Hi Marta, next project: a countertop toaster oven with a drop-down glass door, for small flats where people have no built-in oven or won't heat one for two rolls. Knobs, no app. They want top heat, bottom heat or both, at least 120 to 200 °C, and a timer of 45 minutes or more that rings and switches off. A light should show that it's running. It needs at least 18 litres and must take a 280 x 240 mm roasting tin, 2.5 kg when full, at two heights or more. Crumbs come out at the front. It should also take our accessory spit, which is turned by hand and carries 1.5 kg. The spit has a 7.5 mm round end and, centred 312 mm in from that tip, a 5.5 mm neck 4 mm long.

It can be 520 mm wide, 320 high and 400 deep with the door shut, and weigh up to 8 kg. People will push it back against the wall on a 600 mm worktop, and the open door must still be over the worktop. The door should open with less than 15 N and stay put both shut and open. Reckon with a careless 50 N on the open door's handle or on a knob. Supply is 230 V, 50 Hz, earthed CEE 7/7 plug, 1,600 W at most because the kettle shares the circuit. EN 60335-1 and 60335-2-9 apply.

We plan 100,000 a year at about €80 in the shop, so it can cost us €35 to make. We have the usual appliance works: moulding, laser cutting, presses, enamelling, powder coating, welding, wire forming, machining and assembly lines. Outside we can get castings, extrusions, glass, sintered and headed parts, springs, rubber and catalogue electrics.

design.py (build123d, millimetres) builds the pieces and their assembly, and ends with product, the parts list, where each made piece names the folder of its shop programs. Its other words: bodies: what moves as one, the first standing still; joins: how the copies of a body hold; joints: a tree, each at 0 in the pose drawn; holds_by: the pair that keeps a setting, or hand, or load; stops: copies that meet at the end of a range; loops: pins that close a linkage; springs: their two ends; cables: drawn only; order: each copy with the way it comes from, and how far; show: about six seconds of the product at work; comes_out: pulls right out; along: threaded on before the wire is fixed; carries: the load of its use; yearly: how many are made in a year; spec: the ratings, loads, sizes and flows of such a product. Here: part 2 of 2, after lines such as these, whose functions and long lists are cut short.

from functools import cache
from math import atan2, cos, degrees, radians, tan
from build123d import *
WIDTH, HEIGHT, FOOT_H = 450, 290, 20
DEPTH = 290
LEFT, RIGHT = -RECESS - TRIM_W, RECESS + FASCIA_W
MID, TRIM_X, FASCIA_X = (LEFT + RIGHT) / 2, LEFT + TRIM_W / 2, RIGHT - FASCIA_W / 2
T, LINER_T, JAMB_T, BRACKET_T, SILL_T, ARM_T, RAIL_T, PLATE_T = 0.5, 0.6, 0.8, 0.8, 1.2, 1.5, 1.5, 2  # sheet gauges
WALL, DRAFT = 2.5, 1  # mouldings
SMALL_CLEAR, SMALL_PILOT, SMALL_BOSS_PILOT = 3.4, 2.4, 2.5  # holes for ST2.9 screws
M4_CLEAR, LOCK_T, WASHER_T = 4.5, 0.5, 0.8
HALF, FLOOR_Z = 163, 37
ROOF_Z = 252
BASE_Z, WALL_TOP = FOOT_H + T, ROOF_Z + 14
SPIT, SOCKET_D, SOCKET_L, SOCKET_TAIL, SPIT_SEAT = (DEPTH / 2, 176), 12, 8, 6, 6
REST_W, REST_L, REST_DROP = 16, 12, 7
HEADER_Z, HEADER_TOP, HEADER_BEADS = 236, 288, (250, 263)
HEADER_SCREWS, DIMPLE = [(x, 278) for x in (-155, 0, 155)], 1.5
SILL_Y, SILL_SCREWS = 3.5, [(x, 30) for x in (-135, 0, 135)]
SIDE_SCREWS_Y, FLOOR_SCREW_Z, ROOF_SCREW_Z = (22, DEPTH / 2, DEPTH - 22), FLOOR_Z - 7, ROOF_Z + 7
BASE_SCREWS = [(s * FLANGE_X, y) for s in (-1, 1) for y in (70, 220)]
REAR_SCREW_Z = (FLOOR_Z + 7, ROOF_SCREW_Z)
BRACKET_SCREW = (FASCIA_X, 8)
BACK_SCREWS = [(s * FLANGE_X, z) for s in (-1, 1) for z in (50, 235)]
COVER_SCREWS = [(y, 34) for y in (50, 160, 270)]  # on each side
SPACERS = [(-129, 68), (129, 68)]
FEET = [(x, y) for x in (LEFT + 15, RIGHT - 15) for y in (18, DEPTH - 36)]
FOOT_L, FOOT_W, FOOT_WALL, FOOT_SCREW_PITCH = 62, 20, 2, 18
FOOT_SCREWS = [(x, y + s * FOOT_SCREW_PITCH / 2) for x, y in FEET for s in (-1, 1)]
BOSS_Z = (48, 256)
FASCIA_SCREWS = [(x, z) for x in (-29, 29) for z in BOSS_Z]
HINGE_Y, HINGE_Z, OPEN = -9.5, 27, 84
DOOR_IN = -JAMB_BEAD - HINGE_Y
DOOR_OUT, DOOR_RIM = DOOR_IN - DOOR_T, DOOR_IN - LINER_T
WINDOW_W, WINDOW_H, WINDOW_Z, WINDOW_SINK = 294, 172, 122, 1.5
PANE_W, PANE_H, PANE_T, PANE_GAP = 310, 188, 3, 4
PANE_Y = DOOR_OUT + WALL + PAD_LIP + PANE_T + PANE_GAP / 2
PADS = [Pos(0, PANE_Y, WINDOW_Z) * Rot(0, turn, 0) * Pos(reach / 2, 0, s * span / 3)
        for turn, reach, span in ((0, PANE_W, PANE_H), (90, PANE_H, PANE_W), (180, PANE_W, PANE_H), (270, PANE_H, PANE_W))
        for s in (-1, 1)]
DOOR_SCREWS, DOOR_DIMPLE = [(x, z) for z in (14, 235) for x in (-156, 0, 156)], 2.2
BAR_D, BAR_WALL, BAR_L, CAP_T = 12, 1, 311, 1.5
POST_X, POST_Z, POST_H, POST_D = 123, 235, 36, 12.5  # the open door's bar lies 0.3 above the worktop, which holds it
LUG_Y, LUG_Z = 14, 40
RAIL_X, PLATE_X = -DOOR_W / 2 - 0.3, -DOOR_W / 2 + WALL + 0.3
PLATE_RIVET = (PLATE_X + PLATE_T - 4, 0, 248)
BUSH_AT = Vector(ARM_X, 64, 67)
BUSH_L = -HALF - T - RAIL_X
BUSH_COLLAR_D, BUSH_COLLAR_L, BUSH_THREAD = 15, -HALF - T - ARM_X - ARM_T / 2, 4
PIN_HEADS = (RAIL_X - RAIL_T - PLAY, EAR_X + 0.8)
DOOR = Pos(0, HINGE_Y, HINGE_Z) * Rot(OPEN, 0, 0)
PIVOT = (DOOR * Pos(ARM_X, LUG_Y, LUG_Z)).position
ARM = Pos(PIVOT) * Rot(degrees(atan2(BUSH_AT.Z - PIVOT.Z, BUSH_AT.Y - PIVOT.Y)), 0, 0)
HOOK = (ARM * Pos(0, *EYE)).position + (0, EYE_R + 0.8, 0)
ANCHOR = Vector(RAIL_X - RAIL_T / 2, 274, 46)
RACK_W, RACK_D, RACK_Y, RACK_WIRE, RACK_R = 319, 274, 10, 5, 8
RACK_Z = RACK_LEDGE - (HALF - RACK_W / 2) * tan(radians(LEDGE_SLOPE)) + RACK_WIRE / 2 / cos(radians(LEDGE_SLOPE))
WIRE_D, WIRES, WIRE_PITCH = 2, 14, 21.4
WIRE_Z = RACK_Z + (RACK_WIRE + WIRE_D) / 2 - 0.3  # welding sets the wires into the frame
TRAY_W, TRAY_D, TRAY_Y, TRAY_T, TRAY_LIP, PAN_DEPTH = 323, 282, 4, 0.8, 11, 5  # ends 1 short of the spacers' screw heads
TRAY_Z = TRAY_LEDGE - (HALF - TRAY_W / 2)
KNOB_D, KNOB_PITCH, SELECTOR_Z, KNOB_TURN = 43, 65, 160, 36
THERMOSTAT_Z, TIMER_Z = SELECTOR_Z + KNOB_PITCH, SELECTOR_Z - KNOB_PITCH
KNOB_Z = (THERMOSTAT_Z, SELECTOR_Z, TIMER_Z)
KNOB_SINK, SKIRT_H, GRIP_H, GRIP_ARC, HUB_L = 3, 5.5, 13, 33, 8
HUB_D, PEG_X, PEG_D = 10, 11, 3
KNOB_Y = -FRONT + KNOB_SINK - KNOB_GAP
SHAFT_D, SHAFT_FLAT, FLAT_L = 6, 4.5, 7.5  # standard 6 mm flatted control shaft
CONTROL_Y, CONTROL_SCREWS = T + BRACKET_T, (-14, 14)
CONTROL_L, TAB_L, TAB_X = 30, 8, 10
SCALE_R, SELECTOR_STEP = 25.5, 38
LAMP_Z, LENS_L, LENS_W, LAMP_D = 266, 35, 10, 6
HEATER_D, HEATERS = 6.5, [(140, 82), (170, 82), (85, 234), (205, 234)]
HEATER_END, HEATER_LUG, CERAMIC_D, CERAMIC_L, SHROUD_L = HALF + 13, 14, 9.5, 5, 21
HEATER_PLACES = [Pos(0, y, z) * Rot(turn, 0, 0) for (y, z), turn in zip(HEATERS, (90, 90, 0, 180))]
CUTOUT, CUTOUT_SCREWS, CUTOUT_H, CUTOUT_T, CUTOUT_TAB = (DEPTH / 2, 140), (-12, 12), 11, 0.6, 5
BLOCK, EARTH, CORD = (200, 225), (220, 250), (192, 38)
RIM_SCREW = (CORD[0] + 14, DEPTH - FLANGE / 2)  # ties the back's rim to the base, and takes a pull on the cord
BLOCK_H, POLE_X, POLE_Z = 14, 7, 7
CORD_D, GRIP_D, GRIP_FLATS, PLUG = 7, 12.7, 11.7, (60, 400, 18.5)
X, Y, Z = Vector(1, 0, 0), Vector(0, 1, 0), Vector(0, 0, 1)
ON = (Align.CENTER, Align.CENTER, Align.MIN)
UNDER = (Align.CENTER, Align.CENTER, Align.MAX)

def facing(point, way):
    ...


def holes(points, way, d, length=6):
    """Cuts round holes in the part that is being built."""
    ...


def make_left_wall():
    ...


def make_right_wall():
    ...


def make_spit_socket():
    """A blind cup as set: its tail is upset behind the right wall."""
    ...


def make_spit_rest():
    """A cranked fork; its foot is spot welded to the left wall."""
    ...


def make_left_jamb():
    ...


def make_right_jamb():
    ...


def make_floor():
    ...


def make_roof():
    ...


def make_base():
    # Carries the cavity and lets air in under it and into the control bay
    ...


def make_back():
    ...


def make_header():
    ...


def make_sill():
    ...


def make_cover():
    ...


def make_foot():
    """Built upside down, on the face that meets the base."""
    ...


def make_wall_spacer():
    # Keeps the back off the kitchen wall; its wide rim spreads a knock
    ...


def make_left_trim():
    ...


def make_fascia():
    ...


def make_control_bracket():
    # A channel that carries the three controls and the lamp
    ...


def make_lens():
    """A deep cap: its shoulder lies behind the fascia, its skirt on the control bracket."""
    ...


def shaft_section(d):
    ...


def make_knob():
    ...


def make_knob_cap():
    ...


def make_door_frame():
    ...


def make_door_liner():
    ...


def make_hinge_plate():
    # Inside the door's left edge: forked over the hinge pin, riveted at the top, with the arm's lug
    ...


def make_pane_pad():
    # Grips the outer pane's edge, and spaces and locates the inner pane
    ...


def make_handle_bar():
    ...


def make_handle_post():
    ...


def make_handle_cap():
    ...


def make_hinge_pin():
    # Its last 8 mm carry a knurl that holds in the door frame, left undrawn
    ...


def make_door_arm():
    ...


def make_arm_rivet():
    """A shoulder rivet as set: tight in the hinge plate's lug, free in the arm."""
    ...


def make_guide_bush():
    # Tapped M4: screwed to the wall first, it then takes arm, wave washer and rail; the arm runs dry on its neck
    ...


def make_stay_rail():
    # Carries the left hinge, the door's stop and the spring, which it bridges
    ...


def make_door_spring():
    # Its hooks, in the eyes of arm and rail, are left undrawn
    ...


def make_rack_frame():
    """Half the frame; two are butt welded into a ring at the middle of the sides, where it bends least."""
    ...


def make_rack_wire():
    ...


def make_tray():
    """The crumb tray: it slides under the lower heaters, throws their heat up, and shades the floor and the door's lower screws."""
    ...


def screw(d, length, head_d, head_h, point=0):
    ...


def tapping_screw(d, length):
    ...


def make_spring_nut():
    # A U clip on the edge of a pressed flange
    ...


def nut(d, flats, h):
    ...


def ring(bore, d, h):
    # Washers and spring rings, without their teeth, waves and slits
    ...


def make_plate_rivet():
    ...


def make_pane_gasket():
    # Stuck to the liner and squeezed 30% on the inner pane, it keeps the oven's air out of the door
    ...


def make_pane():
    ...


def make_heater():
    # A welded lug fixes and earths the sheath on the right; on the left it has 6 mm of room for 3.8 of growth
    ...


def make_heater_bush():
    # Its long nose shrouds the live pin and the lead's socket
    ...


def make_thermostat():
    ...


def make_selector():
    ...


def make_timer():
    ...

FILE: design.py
def make_control_shaft():
    shoulder = CONTROL_Y - KNOB_Y - HUB_L
    with BuildPart() as shaft:
        with Locations((0, 0, -12)):
            Cylinder(SHAFT_D / 2, 12 + shoulder, align=ON)
        with BuildSketch(Plane.XY.offset(shoulder)):
            add(shaft_section(SHAFT_D))
        extrude(amount=FLAT_L)
    return shaft.part

def snap_bush(d, sheet, length):
    """A barrel with a collar under z = 0 and a barb beyond the sheet."""
    with BuildPart() as bush:
        Cylinder(d / 2 + 2, 4, align=UNDER)
        Cylinder(d / 2, length, align=ON)
        with Locations((0, 0, sheet)):
            Cone(d / 2 + 0.4, d / 2, 3, align=ON)
    return bush.part


def make_neon_lamp():
    with BuildPart() as lamp:
        add(snap_bush(LAMP_D, BRACKET_T, 17))
        fillet(lamp.edges().sort_by(Axis.Z)[-1], 2.5)
    return lamp.part


def make_cord_grip():
    with BuildPart() as grip:
        add(snap_bush(GRIP_D, T, 8))
        with GridLocations(GRIP_FLATS + 4, 0, 2, 1):
            Box(4, GRIP_D, 8, align=ON, mode=Mode.SUBTRACT)
        Hole(CORD_D / 2)
    return grip.part


def make_thermal_cutout():
    with BuildPart() as unit:
        with BuildSketch():
            SlotOverall(31, 10)
        extrude(amount=CUTOUT_T)
        Cylinder(8, CUTOUT_H, align=ON)
        holes([(x, 0, 0) for x in CUTOUT_SCREWS], Z, SMALL_CLEAR)
        with Locations((0, -CUTOUT_TAB, CUTOUT_H), (0, CUTOUT_TAB, CUTOUT_H)):
            Box(6.3, 0.8, TAB_L, align=ON)
    return unit.part


def make_terminal_block():
    with BuildPart() as block:
        Box(24, 18, BLOCK_H, align=ON)
        Hole(M4_CLEAR / 2)
        holes([(x, y, BLOCK_H) for x in (-POLE_X, POLE_X) for y in (-5, 5)], Z, 4)  # wells of its clamp screws
        holes([(x, y, POLE_Z) for x in (-POLE_X, POLE_X) for y in (-9, 9)], Y, 4, 10)
    return block.part


def make_earth_tag():
    with BuildPart() as tag:
        Cylinder(4.5, 0.8, align=ON)
        with Locations((0, 8.5, 0)):
            Box(4, 11, 0.8, align=ON)
        with Locations((0, 11, 0)):
            Box(4, 6, 3.5, align=ON)
        Hole(2.15)
    return tag.part


def make_plug():
    # CEE 7/7: pins of 4.8 at 19
    with BuildPart() as plug:
        Cone(6, 15, 30, align=ON)
        with Locations((0, 0, 30)):
            Cylinder(PLUG[2], 18, align=ON)
        with Locations((0, 0, 48)), GridLocations(0, 19, 1, 2):
            Cylinder(2.4, 19, align=ON)
    return plug.part


CLIPS = [*[Plane((x, y, BASE_Z), x * X, -Z).location for x, y in BASE_SCREWS],
         *[Plane((x, DEPTH, z), x * X, Y).location for x, z in BACK_SCREWS],
         *[Plane((x, DIMPLE, z), -Z, -Y).location for x, z in HEADER_SCREWS]]
FOOT_SEATS = [facing((x, y, FOOT_H - FOOT_WALL), -Z) for x, y in FOOT_SCREWS]
SCREWS = {
    **{name: [facing((s * (HALF + (T + t if y == SIDE_SCREWS_Y[0] else T)), y, z), s * X)
              for z in (FLOOR_SCREW_Z, ROOF_SCREW_Z) for y in SIDE_SCREWS_Y]
       for name, s, t in (("left wall", -1, JAMB_T), ("right wall", 1, T))},
    "bracket": [facing((*BRACKET_SCREW, FOOT_H), -Z)],
    "right feet": FOOT_SEATS[4:],
    "sill": [facing((x, SILL_Y - SILL_T, z), -Y) for x, z in SILL_SCREWS],
    "back": [facing((0, DEPTH + T, z), Y) for z in REAR_SCREW_Z],
    "cover left": [facing((LEFT - LOCK_T, y, z), -X) for y, z in COVER_SCREWS],
    "cover right": [facing((RIGHT + LOCK_T, y, z), X) for y, z in COVER_SCREWS],
}

if __name__ == "__main__":
    sheet_screw, st29, m4 = screw(3, 8, 5.6, 2.4), tapping_screw(2.9, 6.5), screw(4, 6, 8, 3.1)
    door_screw, handle_screw, frame = tapping_screw(2.9, 9.5), tapping_screw(3.5, 38), make_rack_frame()
    boss_screw, m3, clip = tapping_screw(3.5, 13), screw(3, 6, 5.6, 2.4), make_spring_nut()
    nut4, nut3, lock4, lock3 = nut(4, 7, 3.2), nut(3, 5.5, 2.4), ring(4.3, 8, LOCK_T), ring(3.2, 6, LOCK_T)
    foot, spacer, heater, ceramic = make_foot(), make_wall_spacer(), make_heater(), make_heater_bush()
    knob, knob_cap, shaft, wire = make_knob(), make_knob_cap(), make_control_shaft(), make_rack_wire()
    pane, pad, post, cap, pin = make_pane(), make_pane_pad(), make_handle_post(), make_handle_cap(), make_hinge_pin()
    dial = Rot(90, 0, KNOB_TURN)
    bush_at = facing((-HALF - T, BUSH_AT.Y, BUSH_AT.Z), -X)
    cutout_at = Plane((HALF + T, *CUTOUT), Y, X).location
    rail_at = bush_at * Pos(0, 0, BUSH_L + RAIL_T)
    nuts_at = [Pos(*BLOCK, BASE_Z + BLOCK_H), Pos(*EARTH, BASE_Z + WASHER_T)]
    rim_at = Pos(*RIM_SCREW, BASE_Z + T)
    lugs_at = [place * facing((HALF + T, HEATER_LUG, 0), X) for place in HEATER_PLACES]
    assembly = Compound(children=[
        Pos(0, 0, BASE_Z) * make_base(),  # Base-1
        Pos(-HALF, 0, 0) * make_left_wall(),  # Left wall-1
        Pos(HALF, 0, 0) * make_right_wall(),  # Right wall-1
        Pos(-HALF, SPIT[0], SPIT[1] - REST_DROP) * make_spit_rest(),  # Spit rest-1
        facing((HALF, *SPIT), -X) * make_spit_socket(),  # Spit socket-1
        Pos(-HALF - T, 0, 0) * make_left_jamb(),  # Left jamb-1
        Pos(HALF + T, 0, 0) * make_right_jamb(),  # Right jamb-1
        Pos(0, 0, FLOOR_Z) * make_floor(),  # Floor-1
        Pos(0, 0, ROOF_Z) * make_roof(),  # Roof-1
        Pos(0, DEPTH, 0) * make_back(),  # Back-1
        Pos(0, 0, HEADER_Z) * make_header(),  # Header-1
        Pos(0, SILL_Y, 0) * make_sill(),  # Sill-1
        Pos(MID, 0, HEIGHT) * make_cover(),  # Cover-1
        *[Pos(x, y, FOOT_H) * Rot(180, 0, 90) * foot for x, y in FEET],  # Foot
        *[facing((x, DEPTH + T, z), Y) * spacer for x, z in SPACERS],  # Wall spacer
        Pos(TRIM_X, 0, 0) * make_left_trim(),  # Left trim-1
        Pos(FASCIA_X, 0, 0) * make_fascia(),  # Fascia-1
        Pos(FASCIA_X, T, 0) * make_control_bracket(),  # Control bracket-1
        Pos(FASCIA_X, T, LAMP_Z) * Rot(90, 0, 0) * make_lens(),  # Lens-1
        facing((FASCIA_X, CONTROL_Y, LAMP_Z), -Y) * make_neon_lamp(),  # Neon lamp-1
        Pos(FASCIA_X, CONTROL_Y, THERMOSTAT_Z) * make_thermostat(),  # Thermostat-1
        Pos(FASCIA_X, CONTROL_Y, SELECTOR_Z) * make_selector(),  # Selector-1
        Pos(FASCIA_X, CONTROL_Y, TIMER_Z) * make_timer(),  # Timer-1
        Pos(FASCIA_X, CONTROL_Y, THERMOSTAT_Z) * dial * shaft,  # Thermostat shaft-1
        Pos(FASCIA_X, CONTROL_Y, SELECTOR_Z) * dial * shaft,  # Selector shaft-1
        Pos(FASCIA_X, CONTROL_Y, TIMER_Z) * dial * shaft,  # Timer shaft-1
        *[Pos(FASCIA_X, KNOB_Y, z) * dial * knob for z in KNOB_Z],  # Knob
        *[Pos(FASCIA_X, KNOB_Y - GRIP_H, z) * dial * knob_cap for z in KNOB_Z],  # Knob cap
        *[Pos(FASCIA_X, KNOB_Y + HUB_L - 0.5, z) * dial * ring(HUB_D, HUB_D + 0.8, 4) for z in KNOB_Z],  # Knob ring
        *[place * heater for place in HEATER_PLACES],  # Heater
        *[facing((s * HALF, y, z), s * X) * ceramic for s in (-1, 1) for y, z in HEATERS],  # Heater bush
        cutout_at * make_thermal_cutout(),  # Thermal cutout-1
        Pos(*BLOCK, BASE_Z) * make_terminal_block(),  # Terminal block-1
        Pos(*EARTH, BASE_Z) * make_earth_tag(),  # Earth tag-1
        Pos(CORD[0], DEPTH + T, CORD[1]) * Rot(90, 0, 0) * make_cord_grip(),  # Cord grip-1
        facing(PLUG, -X) * make_plug(),  # Plug-1
        DOOR * make_door_frame(),  # Door frame-1
        DOOR * make_door_liner(),  # Door liner-1
        *[DOOR * Pos(0, PANE_Y + s * (PANE_GAP + PANE_T) / 2, WINDOW_Z) * pane for s in (-1, 1)],  # Pane
        *[DOOR * place * pad for place in PADS],  # Pane pad
        DOOR * Pos(0, DOOR_OUT - POST_H, POST_Z) * make_handle_bar(),  # Handle bar-1
        *[DOOR * Pos(s * POST_X, DOOR_OUT, POST_Z) * Rot(90, 0, 0) * post for s in (-1, 1)],  # Handle post
        *[DOOR * facing((s * BAR_L / 2, DOOR_OUT - POST_H, POST_Z), s * X) * cap for s in (-1, 1)],  # Handle cap
        DOOR * Pos(0, DOOR_RIM - WINDOW_SINK, WINDOW_Z) * make_pane_gasket(),  # Pane gasket-1
        DOOR * facing((PIN_HEADS[0], 0, 0), -X) * pin,  # Hinge pin-1
        DOOR * facing((PIN_HEADS[1], 0, 0), X) * pin,  # Hinge pin-2
        DOOR * Pos(PLATE_X, 0, 0) * make_hinge_plate(),  # Hinge plate-1
        DOOR * facing(PLATE_RIVET, -X) * make_plate_rivet(),  # Plate rivet-1
        DOOR * facing((PLATE_X, LUG_Y, LUG_Z), -X) * make_arm_rivet(),  # Arm rivet-1

        ARM * make_door_arm(),  # Door arm-1
        bush_at * make_guide_bush(),  # Guide bush-1

        bush_at * Pos(0, 0, BUSH_COLLAR_L + ARM_T) * ring(8.4, 15, BUSH_L - BUSH_COLLAR_L - ARM_T),  # Wave washer-1
        Pos(RAIL_X, 0, 0) * make_stay_rail(),  # Stay rail-1
        facing(HOOK, ANCHOR - HOOK) * make_door_spring(),  # Door spring-1
        *[Pos(0, RACK_Y + RACK_D / 2, RACK_Z) * Rot(0, 0, turn) * frame for turn in (0, 180)],  # Rack frame
        *[Pos(0, RACK_Y + RACK_D / 2, WIRE_Z) * at * wire for at in GridLocations(WIRE_PITCH, 0, WIRES, 1)],  # Rack wire
        Pos(0, TRAY_Y + TRAY_D / 2, TRAY_Z) * make_tray(),  # Tray-1
        *[place * sheet_screw for places in SCREWS.values() for place in places],  # Screw
        *[facing((TRIM_X, JAMB_T, z), Y) * boss_screw for z in BOSS_Z],  # Boss screw
        *[facing((FASCIA_X + x, CONTROL_Y, z), Y) * boss_screw for x, z in FASCIA_SCREWS],  # Boss screw
        *[facing((x, DEPTH, z), -Y) * boss_screw for x, z in SPACERS],  # Boss screw
        *[place * clip for place in CLIPS],  # Spring nut
        *[place * Pos(0, 0, T) * st29 for place in CLIPS],  # Small screw
        *[place * st29 for place in FOOT_SEATS[:4]],  # Small screw
        *[DOOR * facing((x, DOOR_IN - DOOR_DIMPLE, z), Y) * door_screw for x, z in DOOR_SCREWS],  # Door screw
        *[DOOR * facing((s * POST_X, DOOR_OUT + WALL, POST_Z), Y) * handle_screw for s in (-1, 1)],  # Handle screw
        *[facing((FASCIA_X + x, T, z), -Y) * m4 for z in KNOB_Z for x in CONTROL_SCREWS],  # Machine screw
        *[at * Pos(0, 0, LOCK_T) * m4 for at in [*lugs_at, rail_at]],  # Machine screw
        facing((-HALF, BUSH_AT.Y, BUSH_AT.Z), X) * m4,  # Machine screw-12
        facing((*RIM_SCREW, FOOT_H), -Z) * m4,  # Machine screw-13
        *[facing((HALF, CUTOUT[0] + y, CUTOUT[1]), -X) * m3 for y in CUTOUT_SCREWS],  # Cutout screw
        *[cutout_at * Pos(x, 0, CUTOUT_T) * lock3 for x in CUTOUT_SCREWS],  # Small lock washer
        *[at * Pos(0, 0, -LOCK_T) * lock3 for at in SCREWS["cover left"] + SCREWS["cover right"]],  # Small lock washer
        *[cutout_at * Pos(x, 0, CUTOUT_T + LOCK_T) * nut3 for x in CUTOUT_SCREWS],  # Small nut
        facing((*BLOCK, FOOT_H), -Z) * screw(4, 20, 8, 3.1),  # Long screw-1
        facing((*EARTH, FOOT_H), -Z) * screw(4, 10, 8, 3.1),  # Earth screw-1
        *[at * lock4 for at in [rail_at, *nuts_at, *lugs_at, rim_at]],  # Lock washer
        *[at * Pos(0, 0, LOCK_T) * nut4 for at in [*nuts_at, rim_at]],  # Nut
    ])


def made(material, finish, *names, **more):
    return {name: {"folder": name.lower().replace(" ", "_"), "material": material, "finish": finish, **more} for name in names}


def copies(name, last, first=1):
    return [f"{name}-{i}" for i in range(first, last + 1)]


def screws(group):
    groups = [name for name, places in SCREWS.items() for _ in places]
    return [f"Screw-{i}" for i, name in enumerate(groups, 1) if name == group]


def put(names, way, travel=30):
    return {"put": [names] if isinstance(names, str) else names, "from": way, "travel": travel}


def tab(z, i):
    return (FASCIA_X + i * TAB_X, CONTROL_Y + CONTROL_L + TAB_L, z)


def cutout_tab(s):
    return (HALF + T + CUTOUT_H + TAB_L, CUTOUT[0], CUTOUT[1] + s * CUTOUT_TAB)


def pole(s, end):
    return (BLOCK[0] + s * POLE_X, BLOCK[1] + end * 4, BASE_Z + POLE_Z)


def off_heater(i, s):
    """A lead's way from a heater's pin out of its shroud."""
    return [((s * x, *HEATERS[i]), s * X) for x in (HEATER_END, HALF + SHROUD_L + 1)]


def to_heater(i, s):
    return [(point, -way) for point, way in reversed(off_heater(i, s))]


def lead(colour, *stations, d=2.4):
    return {"d": d, "finish": f"{colour} rubber", "through": [["body", point, way] for point, way in stations]}


GALVANISED, ALUMINISED = "galvanised steel DX51D", "aluminised steel DX51D"  # aluminised where zinc could flake
PBT, BLACK = "PBT-GF30 V0", "#33393c plastic"
CORD_END = (CORD[0], DEPTH - 15, CORD[1])
INWARD, UPWARD = Plane(DOOR).y_dir, Plane(DOOR).z_dir
CONTROL_THREADS = [{"male": False, "d": 4, "pitch": 0.7, "from": [x, 0, 0], "to": [x, 7, 0]} for x in CONTROL_SCREWS]
UNITS = {"Thermostat": "bimetal oven thermostat 100 to 230 C, 250 V 10 A",
         "Selector": "rotary selector switch, 4 positions with detent, 250 V 10 A",
         "Timer": "clockwork timer switch 60 min with bell, 250 V 16 A"}

product = {
    "name": "Toaster oven",
    "yearly": 100000,
    "pieces": {
        **made(GALVANISED, "zinc steel", "Base", "Left jamb", "Right jamb", "Header", "Sill", "Control bracket", "Door arm"),
        **made(ALUMINISED, "aluminium", "Left wall", "Right wall", "Floor", "Roof", "Back", "Door liner", "Spit rest"),
        **made("structural steel S355", "zinc steel", "Stay rail", "Hinge plate"),
        **made("steel DC01", "#33393c paint", "Cover"),
        **made(PBT, BLACK, "Foot", "Left trim", "Fascia", "Door frame"),
        **made("PPS-GF40", BLACK, "Wall spacer"),
        **made(PBT, "#4a5256 plastic", "Handle post"),
        **made("PA6 V0", "#1c2022 plastic", "Knob"),
        **made("PC-ABS", "chrome", "Knob cap", set=True),
        **made("PC V0", "#b02010 plastic", "Lens"),
        **made("silicone", "black rubber", "Pane pad", "Handle cap"),
        **made("stainless steel 304", "stainless steel", "Handle bar", "Rack frame", "Rack wire"),
        **made("bolt steel 23MnB4", "zinc steel", "Hinge pin"),
        **made("cold-heading steel C10C", "zinc steel", "Arm rivet", set=True),
        **made("cold-heading steel C10C", "nickel", "Spit socket", set=True),
        **made("sintered bronze", "bronze", "Guide bush"),
        **made("spring steel", "blackened steel", "Door spring"),
        **made("aluminium 3003-H14", "aluminium", "Tray"),
        **{name: {"bought": unit, "finish": "zinc steel", "grams": 60, "threads": CONTROL_THREADS} for name, unit in UNITS.items()},
        **{f"{name} shaft": {"bought": unit, "finish": "zinc steel", "grams": 6} for name, unit in UNITS.items()},
        "Neon lamp": {"bought": "snap-in neon indicator lamp 230 V with resistor", "finish": "clear", "grams": 2},
        "Heater": {"bought": "tubular heater 115 V 350 W, 6.5 x 326, with M4 fixing lug", "material": "stainless steel 304",
                   "finish": "blackened steel", "grams": 50,
                   "threads": [{"male": False, "d": 4, "pitch": 0.7, "from": [HALF, HEATER_LUG, 0], "to": [HALF - 4, HEATER_LUG, 0]}]},
        "Heater bush": {"bought": "steatite end bush with terminal shroud for 6.5 mm heaters", "material": "ceramic", "finish": "white ceramic", "grams": 3},
        "Thermal cutout": {"bought": "one-shot disc thermal cut-out 280 C, 250 V 10 A", "material": "ceramic", "finish": "white ceramic", "grams": 6},
        "Terminal block": {"bought": "ceramic terminal block, 2 poles, 250 V 16 A", "material": "ceramic", "finish": "white ceramic", "grams": 15},
        "Earth tag": {"bought": "crimp ring terminal M4", "material": "brass", "finish": "brass", "grams": 1},
        "Cord grip": {"bought": "snap-in strain relief bush for 7 mm cord", "finish": "black plastic", "grams": 2},
        "Plug": {"bought": "CEE 7/7 plug 250 V 16 A moulded on a 3 x 0.75 cord", "finish": "black plastic", "grams": 45},
        "Pane": {"bought": "toughened glass 310 x 188 x 3", "material": "glass", "finish": "clear", "grams": 430},
        "Screw": {"bought": "thread-forming pan head screw DIN 7500 C M3 x 8", "material": "steel", "finish": "zinc steel", "grams": 0.7,
                  "threads": [{"male": True, "d": 3, "pitch": -0.5, "from": [0, 0, 0], "to": [0, 0, -8]}]},
        "Small screw": {"bought": "TAPPING 2.9x6.5"},
        "Spring nut": {"bought": "U-type spring nut for ST2.9", "material": "spring steel", "finish": "blackened steel", "grams": 1,
                       "threads": [{"male": False, "d": 2.9, "pitch": -1.305, "from": [0, 0, -1], "to": [0, 0, -2.5]}]},
        "Door screw": {"bought": "TAPPING 2.9x9.5"},
        "Handle screw": {"bought": "TAPPING 3.5x38"},
        "Boss screw": {"bought": "TAPPING 3.5x13"},
        "Machine screw": {"bought": "ISO7045 M4x6"},
        "Long screw": {"bought": "ISO7045 M4x20"},
        "Earth screw": {"bought": "ISO7045 M4x10"},
        "Cutout screw": {"bought": "ISO7045 M3x6"},
        "Nut": {"bought": "ISO4032 M4"},
        "Small nut": {"bought": "ISO4032 M3"},
        "Plate rivet": {"bought": "RIVET 3x4"},
        **{name: {"bought": part, "material": "spring steel", "finish": "zinc steel", "grams": grams} for name, part, grams in (
            ("Lock washer", "serrated lock washer DIN 6798 A 4.3", 0.15), ("Small lock washer", "serrated lock washer DIN 6798 A 3.2", 0.08),
            ("Wave washer", "wave spring washer 8.4 x 15, 30 N at 1.4 high", 0.4), ("Knob ring", "knob compression ring clip for a 10 mm hub", 0.4))},
        "Pane gasket": {"bought": "self-adhesive silicone sponge gasket 4 x 2, 250 C", "material": "silicone foam", "finish": "black rubber", "grams": 4},
    },
    "bodies": {
        "body": ["Base-1"],
        "door": ["Door frame-1", "Door liner-1", "Handle bar-1", "Arm rivet-1", *copies("Pane", 2), *copies("Pane pad", 8),
                 *copies("Handle post", 2), *copies("Handle cap", 2), *copies("Hinge pin", 2), *copies("Door screw", 6),
                 *copies("Handle screw", 2), "Hinge plate-1", "Plate rivet-1", "Pane gasket-1"],
        "arm": ["Door arm-1"],
        "rack": [*copies("Rack frame", 2), *copies("Rack wire", WIRES)],
        "tray": ["Tray-1"],
        **{name.lower(): [f"{name} shaft-1", f"Knob-{i}", f"Knob cap-{i}", f"Knob ring-{i}"] for i, name in enumerate(UNITS, 1)},
    },
    "joins": [
        *[[f"Knob-{i}", f"{name} shaft-1", "press"] for i, name in enumerate(UNITS, 1)],
        *[[f"Knob cap-{i}", f"Knob-{i}", "stake"] for i in (1, 2, 3)],
        *[[f"Knob ring-{i}", f"Knob-{i}", "clamp"] for i in (1, 2, 3)],  # a spring clip over the slit hub
        *[[name, "Handle bar-1", "press"] for name in copies("Handle cap", 2)],
        *[[name, "Door frame-1", "press"] for name in copies("Hinge pin", 2)],  # knurled
        ["Rack frame-2", "Rack frame-1", "weld"],  # two resistance butt welds, dressed flush
        *[[name, half, "weld"] for name in copies("Rack wire", WIRES) for half in copies("Rack frame", 2)],  # resistance welds at the crossings
        ["Spit rest-1", "Left wall-1", "weld"],  # spot welds
        ["Spit socket-1", "Right wall-1", "stake"],
        ["Arm rivet-1", "Hinge plate-1", "stake"],
        ["Pane gasket-1", "Door liner-1", "glue"],
        ["Neon lamp-1", "Control bracket-1", "snap"],
        ["Cord grip-1", "Back-1", "snap"],
    ],
    "joints": [
        {"name": "door", "type": "hinge", "on": "body", "moves": "door", "at": [0, HINGE_Y, HINGE_Z], "axis": X, "range": [-OPEN, 0]},
        {"name": "arm", "type": "hinge", "on": "door", "moves": "arm", "at": PIVOT, "axis": X},
        {"name": "rack", "type": "slide", "on": "body", "moves": "rack", "at": [0, RACK_Y, RACK_Z], "axis": -Y,
         "range": [RACK_Y + RACK_D + RACK_WIRE / 2 - DEPTH, 300], "comes_out": True},
        {"name": "tray", "type": "slide", "on": "body", "moves": "tray", "at": [0, TRAY_Y, TRAY_Z], "axis": -Y,
         "range": [TRAY_Y + TRAY_D + 2.9 - DEPTH, 200], "comes_out": True},  # it is lifted over the door for its last 86
        # friction holds the thermostat and a detent the selector; the timer runs back by its clockwork
        *[{"name": name.lower(), "type": "hinge", "on": "body", "moves": name.lower(), "at": [FASCIA_X, 0, z], "axis": Y,
           "range": [KNOB_TURN - start, KNOB_TURN - start + sweep], "holds_by": [f"{name}-1", f"{name} shaft-1"]}
          for name, z, start, sweep in (("Thermostat", THERMOSTAT_Z, 180, 180), ("Timer", TIMER_Z, 90, 270),
                                        ("Selector", SELECTOR_Z, KNOB_TURN + 3 * SELECTOR_STEP, 3 * SELECTOR_STEP))],
    ],
    "loops": [{"type": "slot", "between": ["arm", "body"], "at": BUSH_AT, "axis": X, "along": (BUSH_AT - PIVOT).normalized()}],
    "stops": [{"joint": "door", "at": 0, "between": ["Door arm-1", "Guide bush-1"]},
              {"joint": "door", "at": -OPEN, "between": ["Door liner-1", "Left jamb-1"]}],
    "springs": [{"copy": "Door spring-1", "from": ["arm", HOOK], "to": ["body", ANCHOR]}],
    "cables": [
        # inner wires are glass-braided silicone with sleeved push-on ends, and the earth core is green and yellow
        # the cord and its three cores; the earth core is the longest, so it parts last
        lead("black", (PLUG, X), ((CORD[0] - 50, PLUG[1] - 10, CORD_D), X), ((CORD[0], DEPTH + 12, CORD[1]), -Y), (CORD_END, -Y), d=CORD_D),
        lead("brown", (CORD_END, -Y), (pole(1, 3), -Y), (pole(1, 1), -Y)),
        lead("blue", (CORD_END, -Y), (pole(-1, 3), -Y), (pole(-1, 1), -Y)),
        lead("green", (CORD_END, Z), ((CORD[0] + 16, DEPTH - 20, CORD[1] + 35), X), ((EARTH[0], EARTH[1] + 12, BASE_Z + 3.5), -Z)),
        # live: timer, thermostat, cut-out, selector, then the top and the bottom bank
        lead("brown", (pole(1, -1), -Y), (pole(1, -4), -Y), (tab(TIMER_Z, -1), -Y)),
        lead("brown", (tab(TIMER_Z, 1), Y), ((FASCIA_X + 22, 70, SELECTOR_Z), Z), (tab(THERMOSTAT_Z, 1), -Y)),
        lead("brown", (tab(THERMOSTAT_Z, -1), Y), (cutout_tab(1), -X)),
        lead("brown", (cutout_tab(-1), X), (tab(SELECTOR_Z, 0), -Y)),
        lead("red", (tab(SELECTOR_Z, -1), Y), ((212, 80, 205), Z), *to_heater(2, 1)),
        lead("red", (tab(SELECTOR_Z, 1), Y), ((215, 105, 115), -Z), *to_heater(0, 1)),
        # each bank is two 115 V heaters in series across 230 V
        *[lead("white", *off_heater(i, -1), *[((LEFT + 8, HEATERS[i + k][0] + dy, HEATERS[i][1]), Y) for k, dy in ((0, 7), (1, -7))], *to_heater(i + 1, -1))
          for i in (0, 2)],
        lead("blue", *off_heater(1, 1), ((196, 190, 50), -Z), (pole(-1, -4), Y), (pole(-1, -1), Y)),
        lead("blue", *off_heater(3, 1), ((205, 180, 120), -Z), (pole(-1, -4), Y), (pole(-1, -1), Y)),
        # the lamp burns while the timer runs
        lead("brown", ((FASCIA_X + 2, CONTROL_Y + 4, LAMP_Z), Y), ((FASCIA_X + TAB_X, 55, 248), -Z), (tab(THERMOSTAT_Z, 1), -Y), d=1.6),
        lead("blue", ((FASCIA_X - 2, CONTROL_Y + 4, LAMP_Z), Y), ((205, 170, 245), Y), *to_heater(3, 1), d=1.6),
    ],
    "order": [
        {"put": ["Left wall-1"]}, put("Spit rest-1", X), put("Guide bush-1", -X), put("Machine screw-12", X),
        put(["Floor-1", "Roof-1"], X), put("Left jamb-1", -X), put(screws("left wall"), -X),
        put(copies("Heater bush", 4), X), put(copies("Heater", 4), X), put(copies("Heater bush", 8, 5), X),
        {"group": "right wall", "steps": [{"put": ["Right wall-1"]}, put("Spit socket-1", -X)]},
        put("@right wall", X), put("Right jamb-1", X), put(screws("right wall"), X),
        put([f"Spring nut-{i}" for i in (1, 2, 5, 6)], -X), put([f"Spring nut-{i}" for i in (3, 4, 7, 8)], X),
        put("Sill-1", -Y), put(screws("sill"), -Y),
        put(copies("Lock washer", 7, 4), X), put(copies("Machine screw", 10, 7), X),
        {"group": "glazing", "steps": [
            {"put": copies("Pane", 2)},  # held apart in a jig
            *[put(copies("Pane pad", 2 * i + 2, 2 * i + 1), way) for i, way in enumerate((X, -UPWARD, -X, UPWARD))]]},
        {"group": "liner", "steps": [{"put": ["Door liner-1"]}, put("Pane gasket-1", -INWARD)]},
        {"group": "door", "steps": [
            {"put": ["Door frame-1"]}, put("Hinge plate-1", INWARD), put("Plate rivet-1", -X),
            put(copies("Handle post", 2), -INWARD), put("Handle bar-1", -INWARD), put(copies("Handle screw", 2), INWARD, 50),
            put("Handle cap-1", -X), put("Handle cap-2", X), put("@glazing", INWARD),
            put("@liner", INWARD), put(copies("Door screw", 6), INWARD), put("Door arm-1", -X), put("Arm rivet-1", -X)]},
        {"put": ["@door"], "path": [-3.05 * X, 200 * UPWARD]}, put("Hinge pin-2", X),
        put("Wave washer-1", -X), put("Stay rail-1", -X), put("Lock washer-1", -X), put("Machine screw-11", -X), put("Hinge pin-1", -X),
        put("Base-1", -Z), put(copies("Small screw", 4), -Z), put(copies("Foot", 4), -Z),
        put(copies("Small screw", 15, 12) + screws("right feet"), -Z), put("Door spring-1", -X),
        put("Left trim-1", -Y), put(copies("Boss screw", 2), Y),
        {"group": "controls", "steps": [
            {"put": ["Control bracket-1"]},
            *[put([f"{name}-1", f"{name} shaft-1"], Y) for name in UNITS],
            put(copies("Machine screw", 6), -Y), put("Neon lamp-1", Y)]},
        put("@controls", Z, 280), put(screws("bracket"), -Z), put("Lens-1", -Y), put("Fascia-1", -Y), put(copies("Boss screw", 6, 3), Y),
        *[{"group": f"knob {i}", "steps": [{"put": [f"Knob-{i}"]}, put(f"Knob cap-{i}", -Y), put(f"Knob ring-{i}", Y)]} for i in (1, 2, 3)],
        *[put(f"@knob {i}", -Y) for i in (1, 2, 3)],
        put("Thermal cutout-1", X), put(copies("Cutout screw", 2), -X), put(copies("Small lock washer", 2), X), put(copies("Small nut", 2), X),
        put("Terminal block-1", Z), put(["Long screw-1", "Earth screw-1"], -Z), put("Earth tag-1", Z),
        put(copies("Lock washer", 3, 2), Z), put(copies("Nut", 2), Z),
        {"group": "back", "steps": [
            {"put": ["Back-1"]}, put(copies("Wall spacer", 2), Y), put(copies("Boss screw", 8, 7), -Y), put("Cord grip-1", Y)]},
        put("@back", Y), put(copies("Small screw", 8, 5), Y), put(screws("back"), Y), put("Plug-1", Y),
        put("Machine screw-13", -Z), *[{"put": [name], "path": [30 * Z, -20 * Y, 80 * X]} for name in ("Lock washer-8", "Nut-3")],
        {"group": "cover", "steps": [{"put": ["Cover-1"]}, put(copies("Spring nut", 11, 9), -Z)]},
        put("@cover", Z, 280), put(copies("Small lock washer", 5, 3), -X), put(screws("cover left"), -X),
        put(copies("Small lock washer", 8, 6), X), put(screws("cover right"), X),
        put("Header-1", -Y), put(copies("Small screw", 11, 9), -Y),
        # the tray follows the open door's slope until it is past the guide bush's screw, then rises over the door's edge
        {"put": ["Tray-1"], "path": [[0, -200, 0], [0, -32, 4.5], [0, 0, 10], [0, -60, 0], [0, -60, 40]]},
        {"group": "rack", "steps": [{"put": ["Rack frame-1"]}, put("Rack frame-2", Y), put(copies("Rack wire", WIRES), Z)]},
        put("@rack", -Y, 300),
    ],
    "show": [{"move": {"rack": 110}, "seconds": 0.6}, {"move": {"rack": 0}, "seconds": 0.6}, {"move": {"door": -OPEN}, "seconds": 1.2},
             {"move": {"thermostat": 30, "selector": -SELECTOR_STEP, "timer": 150}, "seconds": 0.9}, {"light": True, "seconds": 0.5},
             {"move": {"timer": KNOB_TURN - 90}, "seconds": 1.2, "steady": True}, {"light": False, "seconds": 0.2},
             {"move": {"door": 0}, "seconds": 1}],
    "carries": [{"on": copies("Rack wire", 11, 4), "newtons": 30}],
    "spec": {"volts": 230, "watts": 1400, "loads": [{"joint": "door", "newtons": 60}],
             # the bushes make no heat: they take it from the heaters' cold ends
             "hot": dict.fromkeys(copies("Heater", 4), 650) | dict.fromkeys(copies("Heater bush", 8), 250)},
}
